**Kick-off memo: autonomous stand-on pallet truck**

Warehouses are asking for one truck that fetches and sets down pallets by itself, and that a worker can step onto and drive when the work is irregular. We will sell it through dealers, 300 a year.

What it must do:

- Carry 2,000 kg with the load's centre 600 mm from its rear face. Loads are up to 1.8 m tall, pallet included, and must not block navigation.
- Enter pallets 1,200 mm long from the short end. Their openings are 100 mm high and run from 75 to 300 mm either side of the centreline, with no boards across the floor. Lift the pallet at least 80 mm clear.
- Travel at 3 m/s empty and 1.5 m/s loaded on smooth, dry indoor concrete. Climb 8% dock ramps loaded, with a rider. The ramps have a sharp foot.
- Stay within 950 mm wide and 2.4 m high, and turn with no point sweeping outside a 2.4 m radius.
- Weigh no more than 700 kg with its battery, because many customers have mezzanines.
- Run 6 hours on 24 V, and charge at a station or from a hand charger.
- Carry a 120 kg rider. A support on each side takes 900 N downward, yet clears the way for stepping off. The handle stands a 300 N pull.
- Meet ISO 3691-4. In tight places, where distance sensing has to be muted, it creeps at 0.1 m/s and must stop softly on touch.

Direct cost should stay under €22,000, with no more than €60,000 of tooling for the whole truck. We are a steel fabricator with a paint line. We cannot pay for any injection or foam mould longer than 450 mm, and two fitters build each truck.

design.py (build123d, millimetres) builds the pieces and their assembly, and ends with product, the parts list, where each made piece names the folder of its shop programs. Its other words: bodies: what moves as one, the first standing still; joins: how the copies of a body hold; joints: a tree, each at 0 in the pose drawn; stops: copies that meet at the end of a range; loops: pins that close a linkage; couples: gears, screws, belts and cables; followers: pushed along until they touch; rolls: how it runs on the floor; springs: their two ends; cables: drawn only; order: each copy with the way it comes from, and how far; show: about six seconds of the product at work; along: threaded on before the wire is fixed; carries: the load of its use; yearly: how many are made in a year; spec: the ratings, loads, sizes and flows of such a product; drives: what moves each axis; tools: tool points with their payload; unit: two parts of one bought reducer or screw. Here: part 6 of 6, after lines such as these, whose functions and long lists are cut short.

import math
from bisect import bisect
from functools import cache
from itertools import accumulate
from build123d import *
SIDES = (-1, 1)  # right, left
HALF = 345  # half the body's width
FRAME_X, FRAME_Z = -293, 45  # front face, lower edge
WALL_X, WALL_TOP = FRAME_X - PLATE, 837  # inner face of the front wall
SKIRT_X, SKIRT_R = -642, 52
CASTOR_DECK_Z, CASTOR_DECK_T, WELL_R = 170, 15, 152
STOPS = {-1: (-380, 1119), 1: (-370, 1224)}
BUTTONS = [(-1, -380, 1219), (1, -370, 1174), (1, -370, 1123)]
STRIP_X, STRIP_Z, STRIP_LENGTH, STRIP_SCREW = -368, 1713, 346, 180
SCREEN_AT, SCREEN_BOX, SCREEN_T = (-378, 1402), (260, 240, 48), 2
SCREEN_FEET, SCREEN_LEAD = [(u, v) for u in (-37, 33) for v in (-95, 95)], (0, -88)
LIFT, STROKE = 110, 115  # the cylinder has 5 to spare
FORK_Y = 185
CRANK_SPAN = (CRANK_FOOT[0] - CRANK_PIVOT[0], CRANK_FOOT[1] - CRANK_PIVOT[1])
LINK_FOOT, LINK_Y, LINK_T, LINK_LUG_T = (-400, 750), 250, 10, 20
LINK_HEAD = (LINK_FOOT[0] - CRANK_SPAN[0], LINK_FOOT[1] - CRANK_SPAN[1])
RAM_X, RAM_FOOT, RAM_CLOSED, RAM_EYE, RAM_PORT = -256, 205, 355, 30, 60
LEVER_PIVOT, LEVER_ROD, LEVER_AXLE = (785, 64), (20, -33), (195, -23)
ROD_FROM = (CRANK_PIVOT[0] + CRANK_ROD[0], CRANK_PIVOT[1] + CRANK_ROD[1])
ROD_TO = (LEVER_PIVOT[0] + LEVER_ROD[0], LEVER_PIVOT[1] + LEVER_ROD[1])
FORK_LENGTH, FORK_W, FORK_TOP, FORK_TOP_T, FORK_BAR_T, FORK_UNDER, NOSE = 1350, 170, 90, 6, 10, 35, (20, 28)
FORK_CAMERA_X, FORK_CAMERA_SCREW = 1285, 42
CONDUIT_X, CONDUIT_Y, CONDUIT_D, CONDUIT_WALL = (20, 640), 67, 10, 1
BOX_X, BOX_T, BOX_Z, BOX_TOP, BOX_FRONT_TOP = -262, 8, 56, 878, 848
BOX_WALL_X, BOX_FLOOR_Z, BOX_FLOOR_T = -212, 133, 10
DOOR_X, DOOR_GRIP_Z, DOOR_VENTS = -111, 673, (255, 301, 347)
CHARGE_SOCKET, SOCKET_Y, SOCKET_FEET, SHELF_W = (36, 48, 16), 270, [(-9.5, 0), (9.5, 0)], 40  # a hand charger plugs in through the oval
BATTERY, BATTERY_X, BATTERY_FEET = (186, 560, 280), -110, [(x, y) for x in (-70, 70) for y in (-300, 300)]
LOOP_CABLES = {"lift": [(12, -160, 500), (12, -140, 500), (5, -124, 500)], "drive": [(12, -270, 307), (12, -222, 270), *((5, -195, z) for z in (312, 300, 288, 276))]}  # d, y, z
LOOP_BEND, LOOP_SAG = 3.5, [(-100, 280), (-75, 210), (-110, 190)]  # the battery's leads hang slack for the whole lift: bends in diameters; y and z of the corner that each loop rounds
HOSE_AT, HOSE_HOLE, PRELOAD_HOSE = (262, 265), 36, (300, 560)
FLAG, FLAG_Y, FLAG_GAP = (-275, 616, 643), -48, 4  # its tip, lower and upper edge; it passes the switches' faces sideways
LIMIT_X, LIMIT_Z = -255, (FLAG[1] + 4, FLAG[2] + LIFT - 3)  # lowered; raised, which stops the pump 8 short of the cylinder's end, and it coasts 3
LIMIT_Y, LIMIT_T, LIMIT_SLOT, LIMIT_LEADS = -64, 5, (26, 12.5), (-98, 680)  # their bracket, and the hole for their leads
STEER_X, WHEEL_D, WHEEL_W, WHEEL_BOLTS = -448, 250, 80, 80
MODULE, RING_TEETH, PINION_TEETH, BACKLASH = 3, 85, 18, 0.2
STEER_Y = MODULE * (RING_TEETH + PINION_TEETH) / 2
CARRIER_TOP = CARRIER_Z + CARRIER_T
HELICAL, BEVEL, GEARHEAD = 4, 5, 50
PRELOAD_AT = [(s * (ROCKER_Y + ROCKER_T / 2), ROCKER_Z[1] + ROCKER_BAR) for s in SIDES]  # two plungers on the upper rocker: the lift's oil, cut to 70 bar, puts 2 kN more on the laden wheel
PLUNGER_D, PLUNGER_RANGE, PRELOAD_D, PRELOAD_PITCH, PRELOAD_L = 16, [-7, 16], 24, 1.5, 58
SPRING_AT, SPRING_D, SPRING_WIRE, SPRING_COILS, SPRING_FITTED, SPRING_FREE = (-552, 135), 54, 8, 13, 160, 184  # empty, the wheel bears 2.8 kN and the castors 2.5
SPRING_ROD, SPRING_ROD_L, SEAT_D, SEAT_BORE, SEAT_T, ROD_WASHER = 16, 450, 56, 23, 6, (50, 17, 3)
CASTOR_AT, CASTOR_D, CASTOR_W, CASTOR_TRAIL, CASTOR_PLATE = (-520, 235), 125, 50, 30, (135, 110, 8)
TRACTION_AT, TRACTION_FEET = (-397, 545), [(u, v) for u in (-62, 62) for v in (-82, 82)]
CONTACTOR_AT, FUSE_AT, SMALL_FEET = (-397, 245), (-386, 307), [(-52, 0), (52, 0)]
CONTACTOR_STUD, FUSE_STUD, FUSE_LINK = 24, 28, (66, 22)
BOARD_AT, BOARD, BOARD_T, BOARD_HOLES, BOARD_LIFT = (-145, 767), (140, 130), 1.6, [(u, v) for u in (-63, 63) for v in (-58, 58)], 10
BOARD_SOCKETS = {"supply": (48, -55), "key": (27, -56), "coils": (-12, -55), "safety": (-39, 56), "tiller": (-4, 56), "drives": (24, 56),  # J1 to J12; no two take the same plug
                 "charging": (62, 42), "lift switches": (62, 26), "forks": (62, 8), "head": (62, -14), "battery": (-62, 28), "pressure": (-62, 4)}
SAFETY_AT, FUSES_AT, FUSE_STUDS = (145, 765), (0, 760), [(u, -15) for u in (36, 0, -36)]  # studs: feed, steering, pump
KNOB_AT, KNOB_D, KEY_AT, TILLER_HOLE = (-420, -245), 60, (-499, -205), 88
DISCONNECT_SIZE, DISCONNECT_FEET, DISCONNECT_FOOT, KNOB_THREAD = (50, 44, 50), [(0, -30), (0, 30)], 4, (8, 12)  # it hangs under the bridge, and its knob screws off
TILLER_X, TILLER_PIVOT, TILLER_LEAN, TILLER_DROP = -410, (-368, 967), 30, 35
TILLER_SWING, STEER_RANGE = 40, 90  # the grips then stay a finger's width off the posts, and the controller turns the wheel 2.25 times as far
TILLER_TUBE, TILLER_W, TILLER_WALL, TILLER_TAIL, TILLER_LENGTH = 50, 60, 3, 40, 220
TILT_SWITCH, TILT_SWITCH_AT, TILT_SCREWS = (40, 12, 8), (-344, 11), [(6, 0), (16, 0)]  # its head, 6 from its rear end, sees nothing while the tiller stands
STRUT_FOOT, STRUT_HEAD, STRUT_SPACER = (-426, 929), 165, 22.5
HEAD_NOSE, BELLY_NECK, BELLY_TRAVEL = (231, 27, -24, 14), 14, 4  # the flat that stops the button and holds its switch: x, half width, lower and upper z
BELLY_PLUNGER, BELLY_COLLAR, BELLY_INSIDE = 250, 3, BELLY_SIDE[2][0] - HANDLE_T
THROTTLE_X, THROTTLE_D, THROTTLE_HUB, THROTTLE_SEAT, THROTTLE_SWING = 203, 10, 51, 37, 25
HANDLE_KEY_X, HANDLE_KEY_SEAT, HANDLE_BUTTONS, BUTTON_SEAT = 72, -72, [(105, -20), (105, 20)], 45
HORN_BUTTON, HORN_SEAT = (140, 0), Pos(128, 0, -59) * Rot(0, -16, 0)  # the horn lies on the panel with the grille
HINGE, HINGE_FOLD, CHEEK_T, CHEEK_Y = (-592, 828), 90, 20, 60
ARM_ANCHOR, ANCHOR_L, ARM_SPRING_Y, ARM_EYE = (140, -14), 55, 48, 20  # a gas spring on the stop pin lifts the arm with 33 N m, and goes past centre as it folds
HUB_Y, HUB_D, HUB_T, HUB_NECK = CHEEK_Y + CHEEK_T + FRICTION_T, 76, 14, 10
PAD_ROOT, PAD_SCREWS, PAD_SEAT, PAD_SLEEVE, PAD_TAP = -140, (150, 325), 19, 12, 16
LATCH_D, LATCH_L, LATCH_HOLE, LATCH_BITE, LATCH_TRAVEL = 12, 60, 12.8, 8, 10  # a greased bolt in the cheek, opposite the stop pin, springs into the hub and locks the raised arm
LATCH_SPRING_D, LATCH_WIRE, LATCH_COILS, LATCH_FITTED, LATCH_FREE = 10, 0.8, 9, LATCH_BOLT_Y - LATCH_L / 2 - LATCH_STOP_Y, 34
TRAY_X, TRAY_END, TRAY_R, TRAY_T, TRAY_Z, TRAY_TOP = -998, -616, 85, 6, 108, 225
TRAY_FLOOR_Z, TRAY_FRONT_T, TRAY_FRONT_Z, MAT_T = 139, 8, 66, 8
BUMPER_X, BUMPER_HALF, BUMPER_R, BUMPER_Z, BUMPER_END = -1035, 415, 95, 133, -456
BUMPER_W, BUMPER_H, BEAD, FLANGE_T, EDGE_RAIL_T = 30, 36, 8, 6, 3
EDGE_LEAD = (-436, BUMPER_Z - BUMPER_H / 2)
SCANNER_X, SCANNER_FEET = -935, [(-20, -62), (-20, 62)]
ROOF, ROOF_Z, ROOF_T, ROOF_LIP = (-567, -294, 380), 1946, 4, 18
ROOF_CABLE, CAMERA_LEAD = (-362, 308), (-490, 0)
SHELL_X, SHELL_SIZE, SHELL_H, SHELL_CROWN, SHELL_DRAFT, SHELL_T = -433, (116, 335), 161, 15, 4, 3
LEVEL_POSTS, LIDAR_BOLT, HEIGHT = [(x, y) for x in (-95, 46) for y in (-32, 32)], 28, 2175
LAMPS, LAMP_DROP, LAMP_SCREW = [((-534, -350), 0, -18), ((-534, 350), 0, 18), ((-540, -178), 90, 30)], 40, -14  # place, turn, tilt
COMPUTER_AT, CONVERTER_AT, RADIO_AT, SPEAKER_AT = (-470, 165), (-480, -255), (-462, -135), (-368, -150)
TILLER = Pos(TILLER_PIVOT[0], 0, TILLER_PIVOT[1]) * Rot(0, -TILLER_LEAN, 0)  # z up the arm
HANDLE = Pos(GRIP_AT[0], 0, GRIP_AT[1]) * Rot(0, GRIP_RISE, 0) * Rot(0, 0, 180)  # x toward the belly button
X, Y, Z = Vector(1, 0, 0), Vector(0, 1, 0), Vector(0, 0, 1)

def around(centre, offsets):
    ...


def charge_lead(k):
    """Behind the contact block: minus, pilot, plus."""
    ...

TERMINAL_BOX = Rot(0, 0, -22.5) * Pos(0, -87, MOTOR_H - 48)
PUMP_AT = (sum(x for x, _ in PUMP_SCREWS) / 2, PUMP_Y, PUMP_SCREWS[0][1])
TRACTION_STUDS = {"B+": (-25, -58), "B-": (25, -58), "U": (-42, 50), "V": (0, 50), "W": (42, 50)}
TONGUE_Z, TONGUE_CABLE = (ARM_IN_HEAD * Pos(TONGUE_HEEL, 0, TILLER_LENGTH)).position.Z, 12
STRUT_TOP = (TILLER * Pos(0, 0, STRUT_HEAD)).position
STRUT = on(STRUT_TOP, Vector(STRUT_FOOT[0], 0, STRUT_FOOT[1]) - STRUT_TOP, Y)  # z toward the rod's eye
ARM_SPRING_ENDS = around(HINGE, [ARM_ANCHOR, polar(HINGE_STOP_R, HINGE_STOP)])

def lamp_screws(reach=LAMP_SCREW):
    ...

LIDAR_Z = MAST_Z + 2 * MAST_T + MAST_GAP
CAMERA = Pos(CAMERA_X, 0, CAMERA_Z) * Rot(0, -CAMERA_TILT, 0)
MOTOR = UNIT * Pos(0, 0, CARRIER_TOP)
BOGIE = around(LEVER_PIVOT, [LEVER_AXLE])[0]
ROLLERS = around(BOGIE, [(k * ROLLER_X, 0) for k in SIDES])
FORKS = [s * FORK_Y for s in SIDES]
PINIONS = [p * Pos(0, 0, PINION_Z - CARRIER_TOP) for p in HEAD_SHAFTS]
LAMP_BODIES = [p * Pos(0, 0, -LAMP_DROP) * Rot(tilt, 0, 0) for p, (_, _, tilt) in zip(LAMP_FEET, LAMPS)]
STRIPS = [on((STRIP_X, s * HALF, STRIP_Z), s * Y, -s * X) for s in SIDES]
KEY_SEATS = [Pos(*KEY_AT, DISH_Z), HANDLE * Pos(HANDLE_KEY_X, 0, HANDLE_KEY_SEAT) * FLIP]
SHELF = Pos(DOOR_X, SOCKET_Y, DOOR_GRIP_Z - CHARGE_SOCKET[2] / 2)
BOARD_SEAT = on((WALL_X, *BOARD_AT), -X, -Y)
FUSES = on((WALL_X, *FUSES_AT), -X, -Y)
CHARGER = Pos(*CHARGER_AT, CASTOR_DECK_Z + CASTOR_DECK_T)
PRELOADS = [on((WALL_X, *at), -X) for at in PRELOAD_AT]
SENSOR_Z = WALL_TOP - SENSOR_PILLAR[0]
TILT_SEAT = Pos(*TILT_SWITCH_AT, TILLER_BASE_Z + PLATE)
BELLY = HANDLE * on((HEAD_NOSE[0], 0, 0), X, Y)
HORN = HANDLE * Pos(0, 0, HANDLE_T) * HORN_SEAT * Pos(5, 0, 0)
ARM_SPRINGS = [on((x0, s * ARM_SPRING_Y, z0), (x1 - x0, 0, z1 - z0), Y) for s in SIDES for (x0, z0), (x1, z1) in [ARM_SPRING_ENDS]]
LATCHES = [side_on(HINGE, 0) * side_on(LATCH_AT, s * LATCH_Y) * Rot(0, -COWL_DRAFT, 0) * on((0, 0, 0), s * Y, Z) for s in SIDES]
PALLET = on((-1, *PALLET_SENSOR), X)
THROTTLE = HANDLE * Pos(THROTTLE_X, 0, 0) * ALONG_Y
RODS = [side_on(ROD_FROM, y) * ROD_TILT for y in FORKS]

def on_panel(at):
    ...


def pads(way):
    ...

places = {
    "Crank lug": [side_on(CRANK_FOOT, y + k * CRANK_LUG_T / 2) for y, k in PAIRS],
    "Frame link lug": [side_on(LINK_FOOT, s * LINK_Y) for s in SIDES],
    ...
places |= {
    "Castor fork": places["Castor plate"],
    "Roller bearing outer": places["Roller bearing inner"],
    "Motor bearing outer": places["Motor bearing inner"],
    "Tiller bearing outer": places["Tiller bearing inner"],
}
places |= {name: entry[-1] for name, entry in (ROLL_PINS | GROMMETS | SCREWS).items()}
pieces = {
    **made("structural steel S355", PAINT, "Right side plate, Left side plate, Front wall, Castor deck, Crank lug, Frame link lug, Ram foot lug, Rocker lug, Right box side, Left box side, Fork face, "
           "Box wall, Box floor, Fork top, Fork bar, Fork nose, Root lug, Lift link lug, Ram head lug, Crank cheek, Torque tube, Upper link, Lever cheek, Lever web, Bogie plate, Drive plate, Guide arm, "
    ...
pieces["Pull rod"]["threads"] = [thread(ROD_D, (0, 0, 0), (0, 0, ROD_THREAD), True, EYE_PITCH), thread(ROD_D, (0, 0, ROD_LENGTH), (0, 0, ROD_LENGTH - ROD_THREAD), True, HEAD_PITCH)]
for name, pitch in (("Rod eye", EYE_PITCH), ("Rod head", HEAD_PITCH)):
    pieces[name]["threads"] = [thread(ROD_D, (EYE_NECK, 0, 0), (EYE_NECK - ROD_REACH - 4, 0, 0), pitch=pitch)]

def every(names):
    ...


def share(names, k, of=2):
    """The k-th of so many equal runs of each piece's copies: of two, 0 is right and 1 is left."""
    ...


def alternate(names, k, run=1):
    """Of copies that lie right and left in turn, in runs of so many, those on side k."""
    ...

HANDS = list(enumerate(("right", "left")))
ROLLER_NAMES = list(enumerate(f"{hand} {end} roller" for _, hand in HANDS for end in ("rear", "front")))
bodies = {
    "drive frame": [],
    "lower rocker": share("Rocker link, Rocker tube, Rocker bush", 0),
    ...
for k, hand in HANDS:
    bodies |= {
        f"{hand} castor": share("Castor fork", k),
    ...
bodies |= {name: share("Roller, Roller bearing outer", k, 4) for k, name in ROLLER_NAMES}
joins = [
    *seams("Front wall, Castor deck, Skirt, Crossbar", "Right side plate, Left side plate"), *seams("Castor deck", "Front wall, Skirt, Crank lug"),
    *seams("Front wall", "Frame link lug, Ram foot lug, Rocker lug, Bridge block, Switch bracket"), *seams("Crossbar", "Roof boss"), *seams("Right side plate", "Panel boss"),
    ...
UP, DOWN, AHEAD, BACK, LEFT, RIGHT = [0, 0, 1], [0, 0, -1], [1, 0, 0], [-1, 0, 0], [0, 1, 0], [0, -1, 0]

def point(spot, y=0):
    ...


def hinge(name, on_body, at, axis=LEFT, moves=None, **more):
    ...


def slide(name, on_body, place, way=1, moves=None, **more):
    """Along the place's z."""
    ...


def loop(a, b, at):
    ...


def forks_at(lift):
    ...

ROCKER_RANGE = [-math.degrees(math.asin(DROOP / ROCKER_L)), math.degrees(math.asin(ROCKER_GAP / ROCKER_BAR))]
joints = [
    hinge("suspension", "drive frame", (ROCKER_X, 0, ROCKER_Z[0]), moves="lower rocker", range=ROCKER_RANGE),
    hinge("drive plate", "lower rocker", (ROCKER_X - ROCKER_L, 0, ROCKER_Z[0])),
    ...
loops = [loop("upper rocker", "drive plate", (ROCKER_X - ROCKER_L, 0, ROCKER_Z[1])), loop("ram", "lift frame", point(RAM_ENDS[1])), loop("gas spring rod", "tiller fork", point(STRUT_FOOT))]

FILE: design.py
for (k, hand), s in zip(HANDS, SIDES):
    joints += [
        hinge(f"{hand} castor", "drive frame", (CASTOR_AT[0], s * CASTOR_AT[1], CASTOR_DECK_Z - 20), UP),
        hinge(f"{hand} castor wheel", f"{hand} castor", (CASTOR_AT[0] + CASTOR_TRAIL, s * CASTOR_AT[1], CASTOR_D / 2)),
        hinge(f"{hand} link", "drive frame", point(LINK_FOOT, s * LINK_Y)),
        hinge(f"{hand} rod", "crank", point(ROD_FROM, s * FORK_Y)),
        hinge(f"{hand} lever", "lift frame", point(LEVER_PIVOT, s * FORK_Y)),
        hinge(f"{hand} bogie", f"{hand} lever", point(BOGIE, s * FORK_Y)),  # it rocks only as far as the floor lets it
        hinge(f"{hand} arm", "drive frame", point(HINGE, s * HUB_Y), RIGHT, range=[0, HINGE_FOLD], after={f"{hand} latch": LATCH_TRAVEL}, holds_by=[f"Latch bolt-{k + 1}", f"Arm hub-{k + 1}"]),
        slide(f"{hand} latch", "drive frame", LATCHES[k], -1, range=[0, LATCH_TRAVEL]),
        hinge(f"{hand} spring tube", "drive frame", point(ARM_SPRING_ENDS[0], s * ARM_SPRING_Y)),
        slide(f"{hand} spring rod", f"{hand} spring tube", ARM_SPRINGS[k]),
        slide(f"{hand} preload", "drive frame", PRELOADS[k], range=PLUNGER_RANGE),
    ]
    loops += [loop(f"{hand} link", "lift frame", point(LINK_HEAD, s * LINK_Y)), loop(f"{hand} rod", f"{hand} lever", point(ROD_TO, s * FORK_Y)),
              loop(f"{hand} spring rod", f"{hand} arm", point(ARM_SPRING_ENDS[1], s * ARM_SPRING_Y))]
joints += [hinge(name, f"{HANDS[k // 2][1]} bogie", point(ROLLERS[k % 2], FORKS[k // 2])) for k, name in ROLLER_NAMES]


def put(which, way=None, travel=0, *then):
    """A step; further moves (x, y, z) make it a path."""
    which = [which] if isinstance(which, str) and which[0] == "@" else every(which) if isinstance(which, str) else which
    if then:
        return {"put": which, "path": [[round(travel * k, 2) for k in way], *map(list, then)]}
    return {"put": which, "from": list(way), "travel": travel} if way else {"put": which}


def axial(which, travel=40, *then):
    """Steps for copies that come down their own z, one step a direction."""
    lots = {}
    for copy in every(which) if isinstance(which, str) else which:
        name, number = copy.rsplit("-", 1)
        lots.setdefault(tuple(round(k, 5) + 0 for k in places[name][int(number) - 1].z_axis.direction), []).append(copy)
    return [put(lot, way, travel, *then) for way, lot in lots.items()]


def group(name, *steps):
    return {"group": name, "steps": list(steps)}


def toward(place, way=1):
    return [round(way * k, 5) for k in place.z_axis.direction]


def fork_linkage(k, hand, out):
    """Rod, lever and bogie of one fork, onto the crank; out points away from the truck's middle."""
    one = lambda names: share(names, k)
    along = [round(c, 5) for c in RODS[k].x_axis.direction]
    back = [-c for c in along]
    rollers = [step for n in (2 * k, 2 * k + 1) for step in (
        group(f"roller {n + 1}", put(share("Roller", n, 4)), *(put([f"Roller bearing {ring}-{2 * n + i + 1}" for ring in ("inner", "outer")], way, 30) for i, way in enumerate((RIGHT, LEFT)))),
        put(f"@roller {n + 1}", LEFT, 120))]
    return [
        group(f"{hand} rod", put(one("Pull rod")), put(one("Jam nut"), along, 60), put(one("Rod eye"), back, 60), put(one("Rod head"), along, 60)),
        put(f"@{hand} rod", along, 80), put(one("Eye shim"), DOWN, 60), put(one("Rod eye pin"), out, 100),
        group(f"{hand} lever", put(one("Lever web")), put(one("Lever cheek")[:1], RIGHT, 30), put(one("Lever cheek")[1:], LEFT, 30), *axial(one("Lever bush")),
              group(f"{hand} bogie", put(one("Bogie plate")[:1]), put(one("Roller axle"), LEFT, 30), put(one("Roller shim")[::2], LEFT, 120), *rollers, put(one("Roller shim")[1::2], LEFT, 30),
                    put(one("Bogie plate")[1:], LEFT, 30), *axial(one("Bogie bush"), 20), put(one("Bogie roll pin"), UP, 70)),
              put(f"@{hand} bogie", DOWN, 90), put(one("Bogie shim"), DOWN, 50), *axial(one("Bogie stub"), 50), *axial(one("Stub roll pin"), 70)),
        put(f"@{hand} lever", AHEAD, 100), put(one("Rod head pin"), out, 160), *axial(one("Head roll pin"), 80),
    ]


def pinion_steps(k, case, shaft):
    return [put(every(f"{case}, {shaft}"), UP, 300), put(share("Pinion key", k), [round(c, 5) for c in PINIONS[k].x_axis.direction], 8),
            put(share("Pinion", k), DOWN, 60), put(share("Pinion washer", k), DOWN, 40), put(share("Pinion screw", k), DOWN, 50)]


def arm_steps(k, hand, out):
    one, inward = lambda names: share(names, k), [-c for c in out]
    return [group(f"{hand} arm", put(one("Arm hub")), put(f"{hand.title()} rail", out, 30), put(one("Pad sleeve"), out, 50), put(one("Arm stop, Friction washer"), inward, 80)),
            put(f"@{hand} arm", out, 80), *(put(one(name), inward, 32) for name in ("Thrust washer", "Disc spring", "Arm nut")),
            put(one("Arm spring tube, Arm spring rod"), inward, 36), put(alternate("Pin collar", k), inward, 14), *axial(alternate("Collar screw", k)),
            put(one("Arm switch"), BACK, 50), put(one("Arm switch nut"), BACK, 40),
            put(one("Latch slide"), UP, 50), put(one("Latch spring"), out, 100), put(one("Latch bolt"), out, 70), put(one("Latch roll pin"), toward(places["Latch roll pin"][k], -SIDES[k]), 60),
            *(step for name in ("Inner pad", "Outer pad", "Pad washer", "Pad screw") for step in axial(one(name)))]


def switches(which, nuts, contacts, travel=50):
    """Panel switches from outside, each with its parts, and their nuts and contacts from inside."""
    names = which.split(", ")
    return [*(put([f"{name}-{k + 1}" for name in names], toward(place), travel) for k, place in enumerate(places[names[0]])), *axial(nuts, 25),
            *(put([copy], toward(place, -1), 25) for copy, place in zip(every(contacts), places[contacts]))]


LINK_WAY = [CRANK_SPAN[0] / math.hypot(*CRANK_SPAN), 0, CRANK_SPAN[1] / math.hypot(*CRANK_SPAN)]
order = [  # each weldment is painted after its last seam, and the cables go in before the covers; neither is a step here
    # drive frame: wall, deck and lugs are welded in a jig, reamed in line and bushed while they lie open; the side plates close them in afterwards
    put("Front wall"), put("Castor deck", BACK, 50), *(put(alternate("Crank lug", k), DOWN, 120) for k in (0, 1)), put("Frame link lug, Rocker lug", BACK, 60), put("Ram foot lug, Switch bracket", AHEAD, 60),
    *axial(share("Link bush", 0)), put("Bridge block", UP, 30),
    put("Right side plate", RIGHT, 50), put("Left side plate", LEFT, 50), put("Skirt", BACK, 120), put("Crossbar", UP, 50), put("Hood tab", BACK, 60),
    *axial("Post boss, Short boss", 40, (-400, 0, 0)), *axial("Panel boss", 40, (0, 0, 90), (-400, 0, 0)), *axial("Roof boss"),
    *axial("Deck grommet, Skirt grommet, Hose grommet, Wall grommet, Drive entry", 20), put("Limit switch", RIGHT, 40), *axial("Limit switch nut"),
    # lift frame with its linkage; its lugs are likewise reamed before the box's sides go on
    group("lift frame", put("Box floor"), put("Fork face", AHEAD, 50), put("Box wall", BACK, 50), put("Box web", UP, 400), put("Lift link lug, Ram head lug, Lift flag", BACK, 80), put("Root lug", DOWN, 120),
          *axial(share("Link bush", 1)), put("Right box side", RIGHT, 50), put("Left box side", LEFT, 50),
          put("Fork bar", DOWN, 130), put("Fork top", AHEAD, 20, (0, 0, 60)), put("Fork nose", AHEAD, 50), put("Conduit, Camera boss", DOWN, 90), put("Lid tab", UP, 50), put("Door bar, Door stop", LEFT, 50),
          put("Battery cleat", UP, 800), put("Socket shelf", LEFT, 120), put("Charge socket", LEFT, 120), *axial("Socket screw", 240),
          *axial("Lift entry", 30), put("Pallet sensor", AHEAD, 60), put("Pallet sensor nut", BACK, 60), put("Fork camera", DOWN, 70), *axial("Fork camera screw", 60),
          group("linkage", put("Torque tube"), *(put([f"Crank cheek-{n}"], way, 90) for n, way in ((2, RIGHT), (1, RIGHT), (3, LEFT), (4, LEFT))), *axial("Crank bush, Crank foot bush", 25), *axial("Tube plug", 20),
                *fork_linkage(0, "right", RIGHT), *fork_linkage(1, "left", LEFT)),
          put("@linkage", DOWN, 150), put("Lever shim, Pivot shim", DOWN, 90), put(share("Lever shaft", 0), RIGHT, 190), put(share("Lever shaft", 1), LEFT, 190), *axial("Lever roll pin", 80),
          put(share("Crank pivot pin", 0), LEFT, 126), put(share("Crank pivot pin", 1), RIGHT, 126), *axial("Crank pivot roll pin", 60),
          put("Cylinder barrel, Cylinder ram", BACK, 90), put("Ram head pin", RIGHT, 80, (-80, 0, 0)), *axial(share("Ram roll pin", 1), 70)),
    put("@lift frame", AHEAD, 250), put("Foot shim", DOWN, 100), put(share("Crank foot pin", 0), LEFT, 100), put(share("Crank foot pin", 1), RIGHT, 100), *axial("Crank foot roll pin", 60, (0, 0, -130)),
    put("Ram foot pin", LEFT, 105, (120, 0, 0), (0, 350, 0)), *axial(share("Ram roll pin", 0), 240),
    put("Upper link", LINK_WAY, 230), put("Link shim", UP, 300), put(alternate("Link pin", 0), LEFT, 70, (0, 0, 300)), put(alternate("Link pin", 1), RIGHT, 70, (0, 0, 300)), *axial("Link roll pin", 250),
    # castors, electrics and spring rods
    *(put(share("Castor plate, Castor fork, Castor wheel", k), DOWN, 200) for k, _ in HANDS), *axial("Castor screw", 200),
    put("Hatch", RIGHT, 20), *axial("Hatch screw"), put("Charge contact", RIGHT, 20), *axial("Contact screw"), *(put(share("End block", k), out, 20) for k, out in enumerate((RIGHT, LEFT))), *axial("End block screw", 70),
    group("panel", put("Panel"), put("Traction controller, Steering controller, Contactor, Main fuse", LEFT, 30), *axial("Unit screw", 90)),
    put("@panel", UP, 75, (-400, 0, 0)), *axial("Panel screw", 110, (0, 0, 66), (-400, 0, 0)),
    put("Charge contactor", UP, 90, (-400, 0, 0)), *axial("Charger screw", 100, (-400, 0, 0)),
    put("Spring rod", UP, 40), put(share("Rod nut", 0), UP, 450), put(share("Rod nut", 1), DOWN, 200), put("Collar nut", UP, 310), put(share("Rod washer", 0), UP, 290),
    # drive unit
    group("drive unit", put("Drive plate"), put("Guide arm", UP, 30), put(every("Steering stop")[:2], DOWN, 50), put("Slew outer ring, Slew inner ring", DOWN, 40), *axial("Slew outer screw", 50),
          group("ring gear", put("Ring gear"), put(every("Steering stop")[2:], UP, 50)), put("@ring gear", DOWN, 60), *axial("Slew inner screw", 60),
          *(step for k in (0, 1) for step in (
              group(f"rocker {k + 1}", put(share("Rocker tube", k)), put(share("Rocker link", k)[:1], RIGHT, 20), put(share("Rocker link", k)[1:], LEFT, 20), *axial(share("Rocker bush", k), 20)),
              put(f"@rocker {k + 1}", AHEAD, 100))),
          put(share("Rocker shim", 1), BACK, 60), *(put(alternate("Rocker pin", k)[2:], out, 50) for k, out in enumerate((RIGHT, LEFT))), *axial(share("Rocker roll pin", 1), 60),
          *pinion_steps(0, "Steering encoder", "Encoder shaft"), *pinion_steps(1, "Steering motor", "Steering shaft"), *axial("Head screw", 260),
          put("Gearbox case, Gearbox input, Gearbox layshaft, Gearbox output, Output bearing, Layshaft bearing", DOWN, 80), *axial("Gearbox screw", 60), put("Drive wheel", RIGHT, 130), *axial("Wheel screw", 70),
          # the brake's hub goes on at the bench, with the free end of the motor's shaft on the anvil
          group("traction motor", put("Motor housing, Motor stator, Motor rotor, Motor bearing inner, Motor bearing outer, Speed pickup"), put("Brake body, Brake disc", UP, 60), *axial("Brake screw", 80)),
          put("@traction motor", UP, 380), *axial("Motor screw", 330)),
    put("@drive unit", UP, 600, (-400, 0, 0)), put(share("Rocker shim", 0), UP, 450),
    *(put(alternate("Rocker pin", k)[:2], out, 50, (0, 0, 600)) for k, out in enumerate((RIGHT, LEFT))),
    *(put(alternate("Rocker roll pin", k)[:2], UP, 50, (0, s * 45, 0), (0, 0, 600)) for k, s in enumerate(SIDES)),
    put("Power pack", RIGHT, 10, (-400, 0, 0)), *axial("Pump screw"), *(put(share("Preload barrel, Preload plunger", k), AHEAD, 20, (0, 0, 250)) for k, _ in HANDS),
    put(share("Spring seat", 0), UP, 250), put("Spring", UP, 250), put(share("Spring seat", 1), UP, 90), put(share("Rod washer", 1), UP, 80), put("Spring nut", UP, 80),
    put("Safety controller, Branch fuses", BACK, 50), *axial("Wall unit screw", 80), *axial("Board spacer"), put("Interface board", BACK, 40), *axial("Board screw"),
    # bridge, side arms, deck and tiller
    group("bridge", put("Bridge"), put("Deck post, Deck boss", UP, 30), put("Hood stay", DOWN, 50), put("Arm cheek", BACK, 160), put("Arm bracket", BACK, 50), put("Latch stop", UP, 50), *axial("Arm bush", 25),
          *(put(share("Arm anchor", k), out, 70) for k, out in enumerate((RIGHT, LEFT))),
          *arm_steps(0, "right", RIGHT), *arm_steps(1, "left", LEFT),
          put("Sensor pillar", DOWN, 70), put("Disconnect body", DOWN, 60), *axial("Disconnect screw", 70)),
    put("@bridge", BACK, 400), *axial("Bridge bolt", 130, (-500, 0, 0)), put("Bridge shim", BACK, 250), *axial("Bridge screw"),
    group("deck", put("Deck"), *axial(share("Key switch", 0)), *axial(share("Key switch nut", 0))),
    put("@deck", UP, 260, (-500, 0, 0)), *axial("Deck washer"), *axial("Deck screw"), put("Disconnect knob", UP, 40),
    group("tiller bearing", put("Tiller housing"), *(put(share("Tiller bearing inner, Tiller bearing outer", k), way, 30) for k, way in enumerate((UP, DOWN))),
          group("tiller fork", put("Tiller base"), put("Tiller shaft", DOWN, 30), put("Tiller ear", UP, 30), put("Tiller stop", BACK, 150), put("Swivel stop", DOWN, 30),
                put("Tilt switch", AHEAD, 80), *axial("Tilt switch screw", 140)),
          put("@tiller fork", UP, 160), put("Shaft clip", DOWN, 50)),
    put("@tiller bearing", UP, 170), *axial("Housing screw", 110, (-400, 0, 0)),
    put("Angle sensor, Angle sensor rotor", DOWN, 45, (-400, 0, 0)), *axial("Sensor screw", 50, (-400, 0, 0)), *axial("Rotor screw", 20, (0, 0, -30), (-400, 0, 0)),
    group("tiller arm", put("Tiller arm"), put("Tiller sleeve", LEFT, 80), put("Tiller tongue", toward(TILLER), 20), put("Tiller cam", BACK, 40), *axial("Tongue grommet", 20), *axial("Tiller bush"),
          *(put([f"Strut spacer-{k + 1}"], toward(TILLER, -1), 50, (0, -s * (STRUT_SPACER / 2 + 4.3), 0), TILLER.x_axis.direction * -60) for k, s in enumerate(SIDES)),
          put("Gas spring tube, Gas spring rod", toward(STRUT), 200), put("Strut head pin", LEFT, 80)),
    put("@tiller arm", toward(TILLER), 140), put("Tiller pin", LEFT, 110),
    put(share("Strut spacer", 1), BACK, 300), put("Strut foot pin", LEFT, 100), *(put(share("Ear cover", k), out, 20) for k, out in enumerate((RIGHT, LEFT))), *axial("Ear screw"),
    group("lower shell", put("Lower shell"), *axial(share("Key switch", 1)), *axial(share("Key switch nut", 1), 30), put("Horn", toward(HANDLE), 80), put("Belly switch, Belly plunger", toward(HANDLE), 30),
          group("throttle", put("Throttle shaft"), put("Throttle sensor, Throttle rotor", toward(THROTTLE, -1), 80), *axial("Paddle", 50)), put("@throttle", toward(HANDLE), 60),
          put("Belly spring", toward(BELLY), 30), group("belly button", put("Belly button"), *axial("Belly pin", 80)), put("@belly button", toward(BELLY), 70), *axial("Belly clip", 4, HANDLE.z_axis.direction * 60)),
    put("@lower shell", toward(HANDLE, -1), 120), *axial("Tongue screw", 70),
    group("upper shell", put("Upper shell"), *axial("Lift button, Horn button"), *axial("Lift button nut, Horn button nut", 30)), put("@upper shell", toward(HANDLE), 90), *axial("Grip screw", 70),
    # platform
    group("tray", put("Tray rim"), put("Tray floor", UP, 100), put("Tray front", AHEAD, 50), put("Low scanner", DOWN, 50), *axial("Scanner screw", 100)),
    put("@tray", BACK, 60), *axial("Tray screw"),
    group("guard", put("Guard plate"), put("Guard rim", BACK, 350), put("Guard rib, Guard post", UP, 30)),
    put("@guard", DOWN, 80), *axial("Guard top screw", 100), put("Mat", UP, 90),
    group("bumper", put("Bumper flange"), put("Rear strap, Side strap", UP, 20), put("Edge rail", DOWN, 20), put("Safety edge", DOWN, 50)),
    put("@bumper", BACK, 600), put("Strap shim", UP, 30), *axial("Strap screw", 90),
    # posts and head
    *switches("Stop body, Stop head", "Stop nut", "Stop contacts"), *switches("Button, Button cap", "Button nut", "Button contacts"),
    *(put(share("Strip body, Strip lens", k), toward(STRIPS[k]), 20) for k, _ in HANDS), *axial("Strip screw"),
    *axial("Post grommet", 20), group("screen", put("Screen back"), *axial("Screen boss"), *axial("Screen grommet", 60), put("Screen case, Screen glass", LEFT, 50), *axial("VESA screw")), put("@screen", LEFT, 20), *axial("Screen foot screw", 60),
    put("Screen front", LEFT, 60), *axial("Screen cover screw"),
    group("roof", put("Roof"), *axial("Roof grommet, Lead grommet", 20), put("Mast pillar", UP, 20), *axial("Pillar screw"), *(put(share("Lamp bracket, Lamp body, Lamp lens", k, len(LAMPS)), DOWN, 40) for k in range(len(LAMPS))), *axial("Lamp screw"),
          group("camera", put("Camera bracket"), put("Depth camera", DOWN, 50), *axial("Camera screw")), put("@camera", BACK, 70), *axial("Bracket screw")),
    put("@roof", UP, 60), *axial("Roof screw"), put("Computer, Converter, Radio, Speaker", UP, 20), *axial("Roof unit screw", 80),
    group("shell", put("Head shell"), put("Shell block", DOWN, 40)), put("@shell", UP, 170), *axial("Shell screw", 50),
    put("Mast plate", UP, 60), *axial("Mast screw", 60), *axial("Mast grommet", 20), put("Level pillar", UP, 50),
    group("scanner", put("Level plate"), put("Navigation scanner", UP, 20), *axial("Lidar screw")), put("@scanner", UP, 40), *axial("Level screw"),
    *axial("Post cover", 60), *axial("Post cover washer", 60), *axial("Post cover screw", 60),
    # battery and covers
    put("Battery", LEFT, 720), *axial("Battery screw", 60), put("Battery lid", UP, 40), *axial("Lid screw"), put("Battery door", LEFT, 20), *axial("Door screw"),
    put("Hood", BACK, 200), *axial("Hood side washer"), *axial("Hood side screw"), *axial("Hood top washer"), *axial("Hood top screw"),
    put("Arm cowl", BACK, 160), *axial("Cowl screw", 50),
]


def cable(d, colour, *legs, bend=3.1):
    """legs: (body, points ...). Within a leg, corners are bent at so many diameters; between legs the cable hangs free."""
    through = []
    for on_body, *corners in legs:
        points = [Vector(p) for p in corners]
        ways = [(b - a).normalized() for a, b in zip(points, points[1:])]
        marks = [(points[0], ways[0])]
        for p, u, v in zip(points[1:], ways, ways[1:]):
            back = bend * d * math.tan(math.acos(min(u.dot(v), 1)) / 2)
            marks += [(p - u * back, u), (p + v * back, v)]
        marks.append((points[-1], ways[-1]))
        through += [[on_body, [round(k, 1) for k in p], [round(k, 3) for k in u]] for n, (p, u) in enumerate(marks) if n == 0 or (p - marks[n - 1][0]).dot(u) > 1]
    return {"d": d, "finish": f"{colour} rubber", "through": through}


def fixed(d, *points, colour="black"):
    return cable(d, colour, ("drive frame", *points))


def stud(at, offset, height):
    return (on_panel(at) * Pos(*offset, height)).position


def socket(name, out=0, pole=0):
    """Above a connector of the interface board, so far along it."""
    u, v = BOARD_SOCKETS[name]
    return (BOARD_SEAT * Pos(u + pole, v, BOARD_LIFT + BOARD_T + out)).position


def from_board(name, out, pole=0):
    return socket(name, 0, pole), socket(name, out, pole)


def in_frame(place, *points):
    return [(place * Pos(*p)).position for p in points]


def lamp_lead(k, *start):
    x, y = lamp_screws(44)[k]
    return fixed(3, *start, (x, y, ROOF_Z + 22), (x, y, ROOF_Z - 20), in_frame(LAMP_BODIES[k], (44, 0, -24))[0])

def battery_lead(k, entry, colour, *end):
    """Out through the box wall, down in a slack loop between the frames, and in through the front wall. The thin lead hangs nearer that wall than the thick ones."""
    d, y, z = LOOP_CABLES["lift"][k]
    near = FRAME_X + 3 + LOOP_BEND * d
    top, foot = Vector(min(BOX_WALL_X - BOX_T - LOOP_BEND * d, near), y, z), Vector(near, *LOOP_CABLES["drive"][entry][1:])
    sag = Vector((top.X + foot.X) / 2, *LOOP_SAG[k])
    return cable(d, colour, ("lift frame", (BATTERY_X, y, BATTERY_TOP), (BATTERY_X, y, z), top, top + (sag - top) / 4), ("drive frame", (top + sag) / 2, sag, foot, *end), bend=LOOP_BEND)


def up_the_wall(lane, name):
    """From the front wall's cable entry to a socket of the board."""
    x, (_, y, z) = -322 - 7 * lane, LOOP_CABLES["drive"][2 + lane]
    return (x, y, z), (x, y, 660), (x - 24, y - 12, 700), *from_board(name, 30 + 7 * lane)[::-1]


def loop_lead(lane, name, leg):
    """From the lift frame through the front wall, and up it."""
    d, y, z = LOOP_CABLES["drive"][2 + lane]
    return cable(d, "black", leg, ("drive frame", (LOOP_X, y, z), *up_the_wall(lane, name)))


def up_the_box(lane):
    """A lead leaves the lift frame well below the front wall's entry, so that it slackens as the forks rise."""
    return (-232, -108 + 8 * lane, 160), (-252, -128 + 8 * lane, 180)


def fork_lead(s, lane):
    y = s * (FORK_Y - CONDUIT_Y)
    across = [(-232, -108, 104)] if s < 0 else [(-198, y, 124), (-198, -100, 124), (-232, -100, 124)]  # the left lead crosses under the box floor, ahead of the cylinder
    return loop_lead(lane, "forks", ("lift frame", (FORK_CAMERA_X - 20, s * FORK_Y, 54), (1210, s * FORK_Y, 54), (1120, s * 119, 79), (868, s * 119, 79), (822, s * 155, 79.5), (740, s * 155, 79.5), (680, y, 79),
                                (-60, y, 79), (-170, y, 104), *across, *up_the_box(lane)))


def up_the_post(s, behind, ahead, y, z):
    """Behind the bridge's leg and over it, well away from the sling hole."""
    return (behind, s * y, 690), (behind, s * y, z), (ahead, s * y, z), (ahead, s * y, 1060)


def post_lead(colour, s, lane, x, z):
    """From the safety controller to the contact blocks of a switch on a post."""
    y, low = 333 - 5 * lane, 698 - 6 * lane
    return fixed(4, (-345, 145 + s * (20 + 6 * lane), 717), (-345, 145 + s * (20 + 6 * lane), low), (-318, s * 190, low), (-318, s * 222, low - 22), (-318, s * 300, low - 22),
                 *up_the_post(s, -426, -316, y, 870), (-326, s * 308, z), (x + 10, s * 308, z), colour=colour)


B_PLUS, B_MINUS = (stud(TRACTION_AT, TRACTION_STUDS[pole], 64) for pole in ("B+", "B-"))
FUSE_IN, FUSE_OUT = (stud(FUSE_AT, (s * FUSE_STUD, 0), 42) for s in SIDES)
CONTACTOR_OUT, CONTACTOR_IN = (stud(CONTACTOR_AT, (s * CONTACTOR_STUD, 0), 65) for s in SIDES)
DISCONNECT_IN, DISCONNECT_OUT = (Vector(*KNOB_AT, WALL_TOP) + Vector(-DISCONNECT_SIZE[0], s * DISCONNECT_SIZE[1] / 2, -DISCONNECT_SIZE[2]) / 2 for s in SIDES)
PHASES = [stud(TRACTION_AT, TRACTION_STUDS[phase], 70) for phase in "WVU"]
LOOP_X = FRAME_X + 8  # where the loops between the frames hang free
FEED, STEERING_FUSE, PUMP_FUSE = ((FUSES * Pos(u, v - 8, 46)).position for u, v in FUSE_STUDS)
BATTERY_TOP = BOX_FLOOR_Z + BOX_FLOOR_T + BATTERY[2] + 20

# Supply rails
#   24 V, 250 A: battery, main fuse, disconnect knob, main contactor, then traction controller (350 A peak); 35 mm2. Behind it the branch fuses: pump 160 A, steering controller 40 A (6 mm2).
#   24 V, 100 A, in: charging contacts, charge contactor with its fuse of 125 A, battery. The station's pilot contact feeds the contactor's coil through the back contact of K6, so a flat or
#     switched-off truck charges too; the processor draws K6 to end the charge. 24 V, 50 A, in: a hand charger's socket behind the battery door's oval, straight to the battery's charging port; 10 mm2 a pole.
#   24 V, 5 A: from the disconnect through F1 (7.5 A) and the key's relay K5 to coils, controllers' logic, safety controller, sensors and tiller; each thin branch has a resettable fuse.
#   24 V, 4.4 A: from the disconnect through F2 (7.5 A) to the head's converter, which the key starts by its remote input. It feeds computer, navigation scanner, radio, speaker, screen and lamps.
#   5 V and 3.3 V: board regulators for tiller and processor; USB for the 3D camera.
# Drivers and inputs
#   Traction motor, first speed pickup, thermistor: traction controller. Steering motor, steering encoder, tiller angle sensor: steering controller.
#   Main contactor, brake supply, pump and valve: force-guided relays K1 and K2 in series, one on each channel of the safety controller, which reads their back contacts before every start.
#   Suppressor diodes of 33 V let contactor and brake drop at once. The traction controller frees the brake only while it drives, and the safety controller also takes its torque off.
#   Pump contactor and lowering valve: relays K3 and K4, from the board's processor. K3 draws only while the upper lift switch conducts, so a broken lead stops the pump as well.
#   Safety controller, by wires of its own: stop buttons, post buttons (reset, start, pause), safety edge, mat, low scanner, arm switches, second speed pickup, the steering encoder's second channel,
#     pressure sensor and both contacts of the tiller's key. It compares speed and angle with the controllers' values on the bus, and stops the truck if they differ or a limit is passed.
#   Its limits: 3 m/s up to 11 degrees of wheel, 1.7 at 35 and 1.3 at 90, which is 1.3 m/s2 sideways; 1.6 with an arm folded, 1.5 laden, 0.1 with the scanner muted.
#   Throttle, belly switch, tilt switch: traction controller, by J5 and J6. The belly switch drives the truck away from the rider; unless the tilt switch sees its cam, the throttle is dead and the brake on.
#   Processor, and from it the computer by CAN: both lift switches, pallet sensor, pressure sensor, pilot contact, belly and tilt switches, lift buttons, and the tiller's key, which chooses rider or computer.
#   Battery, fork cameras and safety controller are on the same CAN bus. The horn button sounds the horn directly.
cables = [  # each thin cable is a lead of several cores; plugs, lugs, tees and ties are left off
    # power
    battery_lead(0, 0, "red", FUSE_IN + X * 8),
    battery_lead(1, 1, "black", (B_MINUS.X, -222, 270), (B_MINUS.X, -222, 420), B_MINUS - Z * 8),
    fixed(12, FUSE_OUT - X * 8, (-484, FUSE_OUT.Y, FUSE_OUT.Z), (-484, FUSE_OUT.Y, 700), (-484, DISCONNECT_IN.Y, DISCONNECT_IN.Z), DISCONNECT_IN, colour="red"),
    fixed(12, DISCONNECT_OUT, (-484, DISCONNECT_OUT.Y, DISCONNECT_OUT.Z), (-484, CONTACTOR_IN.Y, CONTACTOR_IN.Z), CONTACTOR_IN - X * 8, colour="red"),
    fixed(12, CONTACTOR_OUT + Z * 8, B_PLUS - Z * 8, colour="red"),
    fixed(12, B_PLUS + Y * 6, B_PLUS + Y * 50, (-330, -150, 530), (-330, FEED.Y, 530), (FEED.X - 3, FEED.Y, 610), FEED, colour="red"),
    fixed(12, PUMP_FUSE, (PUMP_FUSE.X - 3, PUMP_FUSE.Y, 610), (-330, PUMP_FUSE.Y, 530), (-330, 205, 530), (-330, 205, 622), (-382, 205, 622), colour="red"),
    fixed(12, B_MINUS + Y * 6, B_MINUS + Y * 50, (-316, -160, 555), (-316, 190, 555), (-316, 205, 645), (-382, 205, 645)),
    *(cable(10, "orange", ("drive frame", p, p + Y * 15), ("drive plate", *in_frame(MOTOR * TERMINAL_BOX, (22 * (k - 1), -32, 0), (22 * (k - 1), -17, 0)))) for k, p in enumerate(PHASES)),
    fixed(6, STEERING_FUSE, (STEERING_FUSE.X, 0, 605), (-308, 0, 580), (-308, -222, 580), (-344, -248, 455), (-352, -274, 425), colour="red"),
    fixed(6, B_MINUS - X * 8, B_MINUS - X * 28, (-450, -248, 455), (-442, -274, 425)),
    # charging
    fixed(8, *(point(charge_lead(1), y) for y in (-HALF, -262)), *in_frame(CHARGER, (FUSE_STUD, -28, 51), (FUSE_STUD, -8, 51)), colour="red"),
    fixed(8, *in_frame(CHARGER, (-FUSE_STUD, 0, 58), (-FUSE_STUD, 0, 90)), (-385, -205, FUSE_IN.Z), FUSE_IN + Y * 38, FUSE_IN + Y * 6, colour="red"),
    fixed(8, *(point(charge_lead(-1), y) for y in (-HALF, -236)), (charge_lead(-1)[0], -236, 440), B_MINUS + (4, 6, -6)),
    fixed(4, point(charge_lead(0), -HALF), point(charge_lead(0), -240), in_frame(CHARGER, (6, -20, 16))[0], colour="grey"),
    fixed(4, *in_frame(CHARGER, (43, 6, 30), (80, 6, 30)), (-315, -184, 640), (-400, -184, 690), *from_board("charging", 85)[::-1], colour="grey"),
    *(cable(7, colour, ("lift frame", *in_frame(SHELF, *((pole, -CHARGE_SOCKET[1] / 2 - back, CHARGE_SOCKET[2] / 2) for back in (0, 46))), (DOOR_X + pole, 200, 475),
                        (-80 + pole, -105, 475), (-80 + pole, -105, BATTERY_TOP))) for pole, colour in ((-CHARGE_SOCKET[0] / 4, "red"), (CHARGE_SOCKET[0] / 4, "black"))),
    # hydraulic hoses
    cable(12, "black", ("barrel", (RAM_X, 44, RAM_FOOT + RAM_PORT), (RAM_X, 70, RAM_FOOT + RAM_PORT)), ("drive frame", (RAM_X, 200, HOSE_AT[1]), (RAM_X, *HOSE_AT), (-332, *HOSE_AT), (-332, HOSE_AT[0], PUMP_AT[2] - 28))),
    fixed(6, (-332, PRELOAD_HOSE[0], PUMP_AT[2] + 24), (-332, *PRELOAD_HOSE), (RAM_X, *PRELOAD_HOSE), *((RAM_X, PRELOAD_AT[1][0], z) for z in (PRELOAD_HOSE[1], PRELOAD_AT[1][1] - PRELOAD_D / 2))),
    fixed(6, *(p for (y, z), way in zip(PRELOAD_AT, (1, -1)) for p in [(RAM_X, y, z + PRELOAD_D / 2), (RAM_X, y, z + 50), (FRAME_X + 6, y, 800)][::way])),
    # drive unit
    cable(9, "orange", ("drive frame", (-451, -290, 398), (-510, -290, 398), (-510, -270, 690), (-490, -100, 690)), ("drive plate", (-470, 60, 690), (STEER_X, STEER_Y, 690), (STEER_X, STEER_Y, CARRIER_TOP + 222))),
    cable(5, "grey", ("drive frame", (-390, -274, 410), (-390, -262, 410)), ("drive plate", (STEER_X, -190, 466), (STEER_X, -STEER_Y, 466), (STEER_X, -STEER_Y, CARRIER_TOP + 72))),
    cable(5, "grey", ("drive frame", (-450, -256, 560), (-450, -235, 560), (-520, -190, 625)), ("drive plate", (-572, -60, 610), *in_frame(places["Speed pickup"][0], (0, 0, 124), (0, 0, 103)))),
    cable(4, "yellow", ("drive frame", (-363, 150, 726), (-420, 150, 726), (-520, 80, 706)), ("drive plate", (-562, 48, 630), *in_frame(places["Speed pickup"][1], (0, 0, 124), (0, 0, 103)))),
    cable(4, "yellow", ("drive frame", (-363, 100, 726), (-464, 100, 726), (-464, -110, 708)), ("drive plate", *((STEER_X - 12, -STEER_Y, CARRIER_TOP + z) for z in (270, 72)))),
    cable(5, "grey", ("drive frame", (-430, -285, 619), (-430, -285, 660), (-438, -180, 660)), ("drive plate", (STEER_X, -105, 640), (STEER_X, -75, 640))),
    # control
    fixed(6, (KNOB_AT[0], KNOB_AT[1] + DISCONNECT_SIZE[1] / 2, DISCONNECT_OUT.Z), (KNOB_AT[0], -200, DISCONNECT_OUT.Z), *from_board("supply", 65, -3)[::-1], colour="red"),
    fixed(6, B_MINUS + (-4, 6, 4), B_MINUS + (-4, 30, 4), (-420, -210, 700), *from_board("supply", 35, 3)[::-1]),
    fixed(4, *in_frame(KEY_SEATS[0], (0, 0, -26), (0, 0, -50)), (-470, -190, 780), *from_board("key", 80)[::-1]),
    fixed(4, *from_board("coils", 60, 6), (-464, -240, 675), (-464, -240, 285), (-455, -262, 262), (-440, -262, 262)),
    fixed(6, *from_board("drives", 80), (-385, -215, 680), (-375, -285, 670), (-375, -285, 619), colour="grey"),
    fixed(4, *from_board("coils", 70, 2), (-398, -225, 682), (-392, -285, 682), (-392, -285, 619), colour="grey"),
    fixed(5, (-363, 120, 745), (-430, 120, 745), (-448, -285, 715), (-448, -285, 619), colour="yellow"),
    fixed(5, (-397, -285, 471), (-397, -290, 436), colour="grey"),
    fixed(4, *from_board("coils", 75, -2), (-390, 100, 700), (-406, 205, 700), (-406, 205, 658)),
    fixed(4, *from_board("coils", 85, -6), (-420, 120, 710), (-525, 252, 620), (-525, 252, 498), (-506, 252, 498)),
    fixed(4, *from_board("pressure", 45), (-400, 0, 716), (-430, 126, 722), (-522, 286, 620), (-522, 286, 498), (-502, 286, 498), colour="grey"),
    fixed(7, *from_board("safety", 70), (-385, -60, 748), (-385, 110, 755), (-363, 110, 765), colour="yellow"),
    *(fixed(4, (LIMIT_X, FLAG_Y - FLAG_GAP - 50, z), (LIMIT_X, -115, z), (-272, LIMIT_LEADS[0], LIMIT_LEADS[1] + 3 * s), (-330, LIMIT_LEADS[0], LIMIT_LEADS[1] + 3 * s), (-370 - 5 * s, -180, 695),
            *from_board("lift switches", 60 + 3 * s)[::-1]) for s, z in zip(SIDES, LIMIT_Z)),
    fixed(4, (TILLER_X, -32, SENSOR_Z - 14), (TILLER_X, -90, SENSOR_Z - 14), (-470, -212, 720), (-470, -212, 420), (-436, -255, 385), (-436, -274, 385), colour="grey"),
    fork_lead(-1, 0), fork_lead(1, 1),
    loop_lead(2, "forks", ("lift frame", *in_frame(PALLET, (0, 0, -50), (0, 0, -150)), (-232, -84, 104), *up_the_box(2))),
    battery_lead(2, 5, "black", *up_the_wall(3, "battery")),
    *(fixed(3, *in_frame(place, (0, 0, -30), (0, 0, -41)), (-646, 10 * s, 799), (-500, 10 * s, 795), (-470, 60, 780 - 4 * s), (-390, 170 + 4 * s, 780 - 4 * s),
            (-363, 170 + 4 * s, 780 - 4 * s), colour="yellow") for s, place in zip(SIDES, places["Arm switch"])),
    # tiller
    cable(6, "black", ("drive frame", *from_board("tiller", 60, 3), (-385, -80, 730), (TILLER_X, -2, 730), (TILLER_X, -2, 755)), ("tiller fork", (TILLER_X, -2, 880), (TILLER_X, -2, 926), (-362, 0, 914), (-350, 0, 914)),
          ("tiller", *in_frame(TILLER, (17, 0, -TILLER_TAIL), (17, 0, 40), (TONGUE_CABLE, 0, 200), (TONGUE_CABLE, 0, 250)), *in_frame(HANDLE, (120, 0, 4), (172, 0, 4), (THROTTLE_X - 9, 21, 6)))),
    cable(3, "grey", ("drive frame", *from_board("tiller", 52, -3), (-378, -76, 738), (TILLER_X, 4, 738), (TILLER_X, 4, 755)),
          ("tiller fork", (TILLER_X, 4, 880), (TILLER_X, 4, 918), *in_frame(TILT_SEAT, (-46, 0, 4), (-TILT_SWITCH[0] / 2, 0, 4)))),
    *(cable(2, "grey", ("tiller", *in_frame(HANDLE * Pos(0, 1.5 * s, 0), (THROTTLE_X - 9, 19, -6), (182, 0, -6), *ends))) for s in SIDES for ends in (
        [(196, -6, -14), (HEAD_NOSE[0] - 16, 0, -6)], [(126, 0, -36), (HANDLE_KEY_X, 0, -36), (HANDLE_KEY_X, 0, HANDLE_KEY_SEAT + 26)], [(140, 6, -24), (HANDLE.inverse() * HORN * Pos(0, 6, 12)).position],
        [(160, 8, 10), (HORN_BUTTON[0], 6, 12), (HORN_BUTTON[0], 4, BUTTON_SEAT - 24)], *([(138, 0, -2), (x, y, 4), (x, y, BUTTON_SEAT - 24)] for x, y in HANDLE_BUTTONS))),
    # platform
    fixed(6, (-363, 130, 735), (-440, 130, 735), (-520, -225, 715), (-535, -225, 235), (-606, -84, 235), (-606, -84, 122), (-800, -84, 122), (-850, -30, 122), (SCANNER_X + 50, -30, 122), colour="yellow"),
    fixed(4, (-363, 140, 735), (-450, 140, 735), (-528, -218, 722), (-541, -218, 228), (-606, -76, 228), (-606, -76, 122), (SKIRT_X - 60, -78, 122), (SKIRT_X - 60, -78, TRAY_FLOOR_Z + TRAY_T), colour="yellow"),
    fixed(4, *(point((x, EDGE_LEAD[1]), BUMPER_W - 2 - BUMPER_HALF) for x in (BUMPER_END, EDGE_LEAD[0])), point(EDGE_LEAD, -315), (-335, -290, EDGE_LEAD[1]), (-335, -290, 205), (-310, -208, 215),
          (-310, -208, 694), (-310, 120, 694), (-335, 120, 700), (-335, 120, 717), colour="yellow"),
    # posts
    *(post_lead("yellow", s, 0, *STOPS[s]) for s in SIDES),
    *(post_lead("grey", s, max(k, 1), x, z) for k, (s, x, z) in enumerate(BUTTONS)),
    fixed(9, *from_board("head", 45), (-370, -60, 690), (-375, 200, 690), *up_the_post(1, -410, -326, 328, 856), (-326, 328, 1865), (-354, 314, 1905), (-354, 312, 2030), (-350, -200, 2030),
          (*CONVERTER_AT, 2030), (*CONVERTER_AT, ROOF_Z + 44)),
    fixed(6, (-430, 227, 1985), (-430, 270, 1985), (-368, 314, 1985), (-368, 314, 1900), (-380, 312, 1800), (-372, 318, 1420), *(point(around(SCREEN_AT, [SCREEN_LEAD])[0], y) for y in (318, 390)), (SCREEN_AT[0], 390, 1350)),
    *(fixed(4, (-415, 165 + 40 * s, 1975), (-362, 165 + 40 * s, 1975), *([(-340, 0, 2005), (-340, -220, 2005)] if s < 0 else []), (-372, s * 300, 1975), (-376, s * 311, 1905), (-385, s * 326, 1860),
            (STRIP_X, s * 326, STRIP_Z), (STRIP_X, s * HALF, STRIP_Z)) for s in SIDES),
    # head
    fixed(7, (-480, -223, 1975), (-480, -195, 1975), (-500, -170, 2010), (-490, 60, 2000), (-490, 103, 1990)),
    fixed(6, (SHELL_X, 103, 1995), (SHELL_X, 0, 1995), (SHELL_X, 0, LIDAR_Z)),
    fixed(4, (-460, 103, 1970), (-460, -103, 1970)),
    fixed(3, (-420, 103, 1965), (-420, -80, 1965), (-368, -100, 1965), (-368, -118, 1965)),
    fixed(4, (CAMERA_LEAD[0], 103, 1965), (*CAMERA_LEAD, 1965), (*CAMERA_LEAD, 1920), (-590, 0, 1920), in_frame(CAMERA, (12, 0, -6))[0]),
    lamp_lead(0, (-490, -287, 1968)), lamp_lead(1, (-490, 227, 1968)), lamp_lead(2, (-498, -240, 1968), (-530, -230, 1968)),
]

product = {
    "name": "Autonomous stand-on pallet truck",
    "yearly": 300,
    "pieces": pieces,
    "bodies": bodies,
    "joins": joins,
    "joints": joints,
    "loops": loops,
    "stops": [
        {"joint": "suspension", "at": ROCKER_RANGE[0], "between": ["Drive plate-1", "Rod washer-1"]},
        {"joint": "suspension", "at": ROCKER_RANGE[1], "between": ["Rocker link-1", "Front wall-1"]},
        *({"joint": "tiller swivel", "at": s * TILLER_SWING, "between": ["Swivel stop-1", "Tiller housing-1"]} for s in SIDES),
        {"joint": "tiller tilt", "at": 0, "between": ["Tiller arm-1", "Tiller stop-1"]},
        {"joint": "tiller tilt", "at": TILLER_DROP, "between": ["Tiller arm-1", "Tiller stop-3"]},
        {"joint": "belly button", "at": 0, "between": ["Belly clip-1", "Lower shell-1"]},
        {"joint": "belly button", "at": BELLY_TRAVEL, "between": ["Belly button-1", "Lower shell-1"]},
        *({"joint": "lift", "at": at, "between": ["Cylinder ram-1", "Cylinder barrel-1"]} for at in (0, STROKE)),
        *({"joint": f"{hand} arm", "at": at, "between": [f"Arm stop-{k + 1}", f"Arm cheek-{k + 1}"]} for k, hand in HANDS for at in (0, HINGE_FOLD)),
        *({"joint": f"{hand} latch", "at": at, "between": [f"Latch slide-{k + 1}", stop]} for k, hand in HANDS for at, stop in ((0, f"Arm cheek-{k + 1}"), (LATCH_TRAVEL, "Latch stop-1"))),
    ],
    "couples": [
        {"follows": "layshaft", "drive": "traction", "ratio": BEVEL, "between": ["Gearbox layshaft-1", "Gearbox output-1"], "unit": True},
        {"follows": "rotor", "drive": "layshaft", "ratio": -HELICAL, "between": ["Gearbox input-1", "Gearbox layshaft-1"], "unit": True},  # the rotor also turns with the steering
        {"follows": "encoder pinion", "drive": "steering", "ratio": -RING_TEETH / PINION_TEETH, "between": ["Pinion-1", "Ring gear-1"]},
        {"follows": "steering pinion", "drive": "steering", "ratio": -RING_TEETH / PINION_TEETH, "between": ["Pinion-2", "Ring gear-1"]},
    ],
    "followers": [{"joint": "belly plunger", "between": ["Belly plunger-1", "Belly button-1"], "toward": -1},
                  *({"joint": f"{hand} preload", "between": [f"Preload plunger-{k + 1}", f"Rocker link-{k + 3}"], "toward": 1} for k, hand in HANDS)],
    "rolls": {"along": AHEAD, "driven_by": "traction",
              "wheels": [["traction", "Drive wheel-1"], *([f"{hand} castor wheel", f"Castor wheel-{k + 1}"] for k, hand in HANDS), *([name, f"Roller-{k + 1}"] for k, name in ROLLER_NAMES)]},
    "springs": [{"copy": f"Spring-{k + 1}", "from": ["drive plate", [SPRING_AT[0], s * SPRING_AT[1], CARRIER_TOP + SEAT_T]],
                 "to": ["drive frame", [SPRING_AT[0], s * SPRING_AT[1], CARRIER_TOP + SEAT_T + SPRING_FITTED]]} for k, s in enumerate(SIDES)]
               + [{"copy": "Gas spring rod-1", "from": ["tiller", list(STRUT_TOP)], "to": ["tiller fork", point(STRUT_FOOT)]},
                  {"copy": "Belly spring-1", "from": ["tiller", list((BELLY * Pos(0, 0, BELLY_COLLAR)).position)], "to": ["belly button", list((HANDLE * Pos(BELLY_INSIDE, 0, 0)).position)]}]
               + [{"copy": f"Arm spring rod-{k + 1}", "from": ["drive frame", point(ARM_SPRING_ENDS[0], s * ARM_SPRING_Y)], "to": [f"{hand} arm", point(ARM_SPRING_ENDS[1], s * ARM_SPRING_Y)]}
                  for (k, hand), s in zip(HANDS, SIDES)]
               + [{"copy": f"Latch spring-{k + 1}", "from": ["drive frame", list(p.position)], "to": [f"{hand} latch", list((p * Pos(0, 0, LATCH_FITTED)).position)]}
                  for (k, hand), p in zip(HANDS, places["Latch spring"])],
    "drives": [
        {"joint": "traction", "by": ["Motor stator-1", "Motor rotor-1"], "rated": 150, "peak": 370, "speed": 1375, "brake": True, "with": "steering"},  # half that speed once the pressure sensor finds a load
        {"joint": "steering", "by": ["Steering motor-1", "Steering shaft-1"], "rated": 240, "peak": 480, "speed": 76},
        {"joint": "lift", "by": ["Cylinder barrel-1", "Cylinder ram-1"], "rated": 31400, "peak": 31400, "speed": 48},
    ],
    "tools": [{"on": "Fork top-1", "at": [600, 0, FORK_TOP], "payload_kg": 2000}],
    "carries": [{"on": ["Fork top-1", "Fork top-2"], "newtons": 19620}, {"on": ["Mat-1"], "newtons": 1200}],
    "spec": {"size": [2385, 830, HEIGHT], "grams": 625000, "volts": 24, "run_hours": 6,  # the length is over the bumper; the raised arms stand 81 beyond it
             "loads": [{"in": "Cylinder barrel-1", "bar": 160},
                       *({"on": f"{hand.title()} rail-1", "newtons": 900, "way": DOWN, "at": list((p * Pos(sum(PAD_SCREWS) / 2, 0, 0)).position)} for (_, hand), p in zip(HANDS, pads(1)))]},  # a rider leans on a pad
    "cables": cables,
    "order": order,
    "show": [
        {"move": {"traction": 300}, "seconds": 1.2},
        *(forks_at(LIFT * k / 4) for k in (1, 2, 3, 4)),
        {"move": {"traction": 0}, "seconds": 1.2},
        {"move": {"steering": 0.7 * STEER_RANGE, "tiller swivel": 0.7 * TILLER_SWING, "tiller tilt": 25, "right latch": LATCH_TRAVEL, "left latch": LATCH_TRAVEL}, "seconds": 1},
        {"move": {"steering": 0, "tiller swivel": 0, "tiller tilt": 0, "right arm": HINGE_FOLD, "left arm": HINGE_FOLD}, "seconds": 1},
        *(forks_at(LIFT * k / 4) for k in (3, 2, 1, 0)),
    ],
}
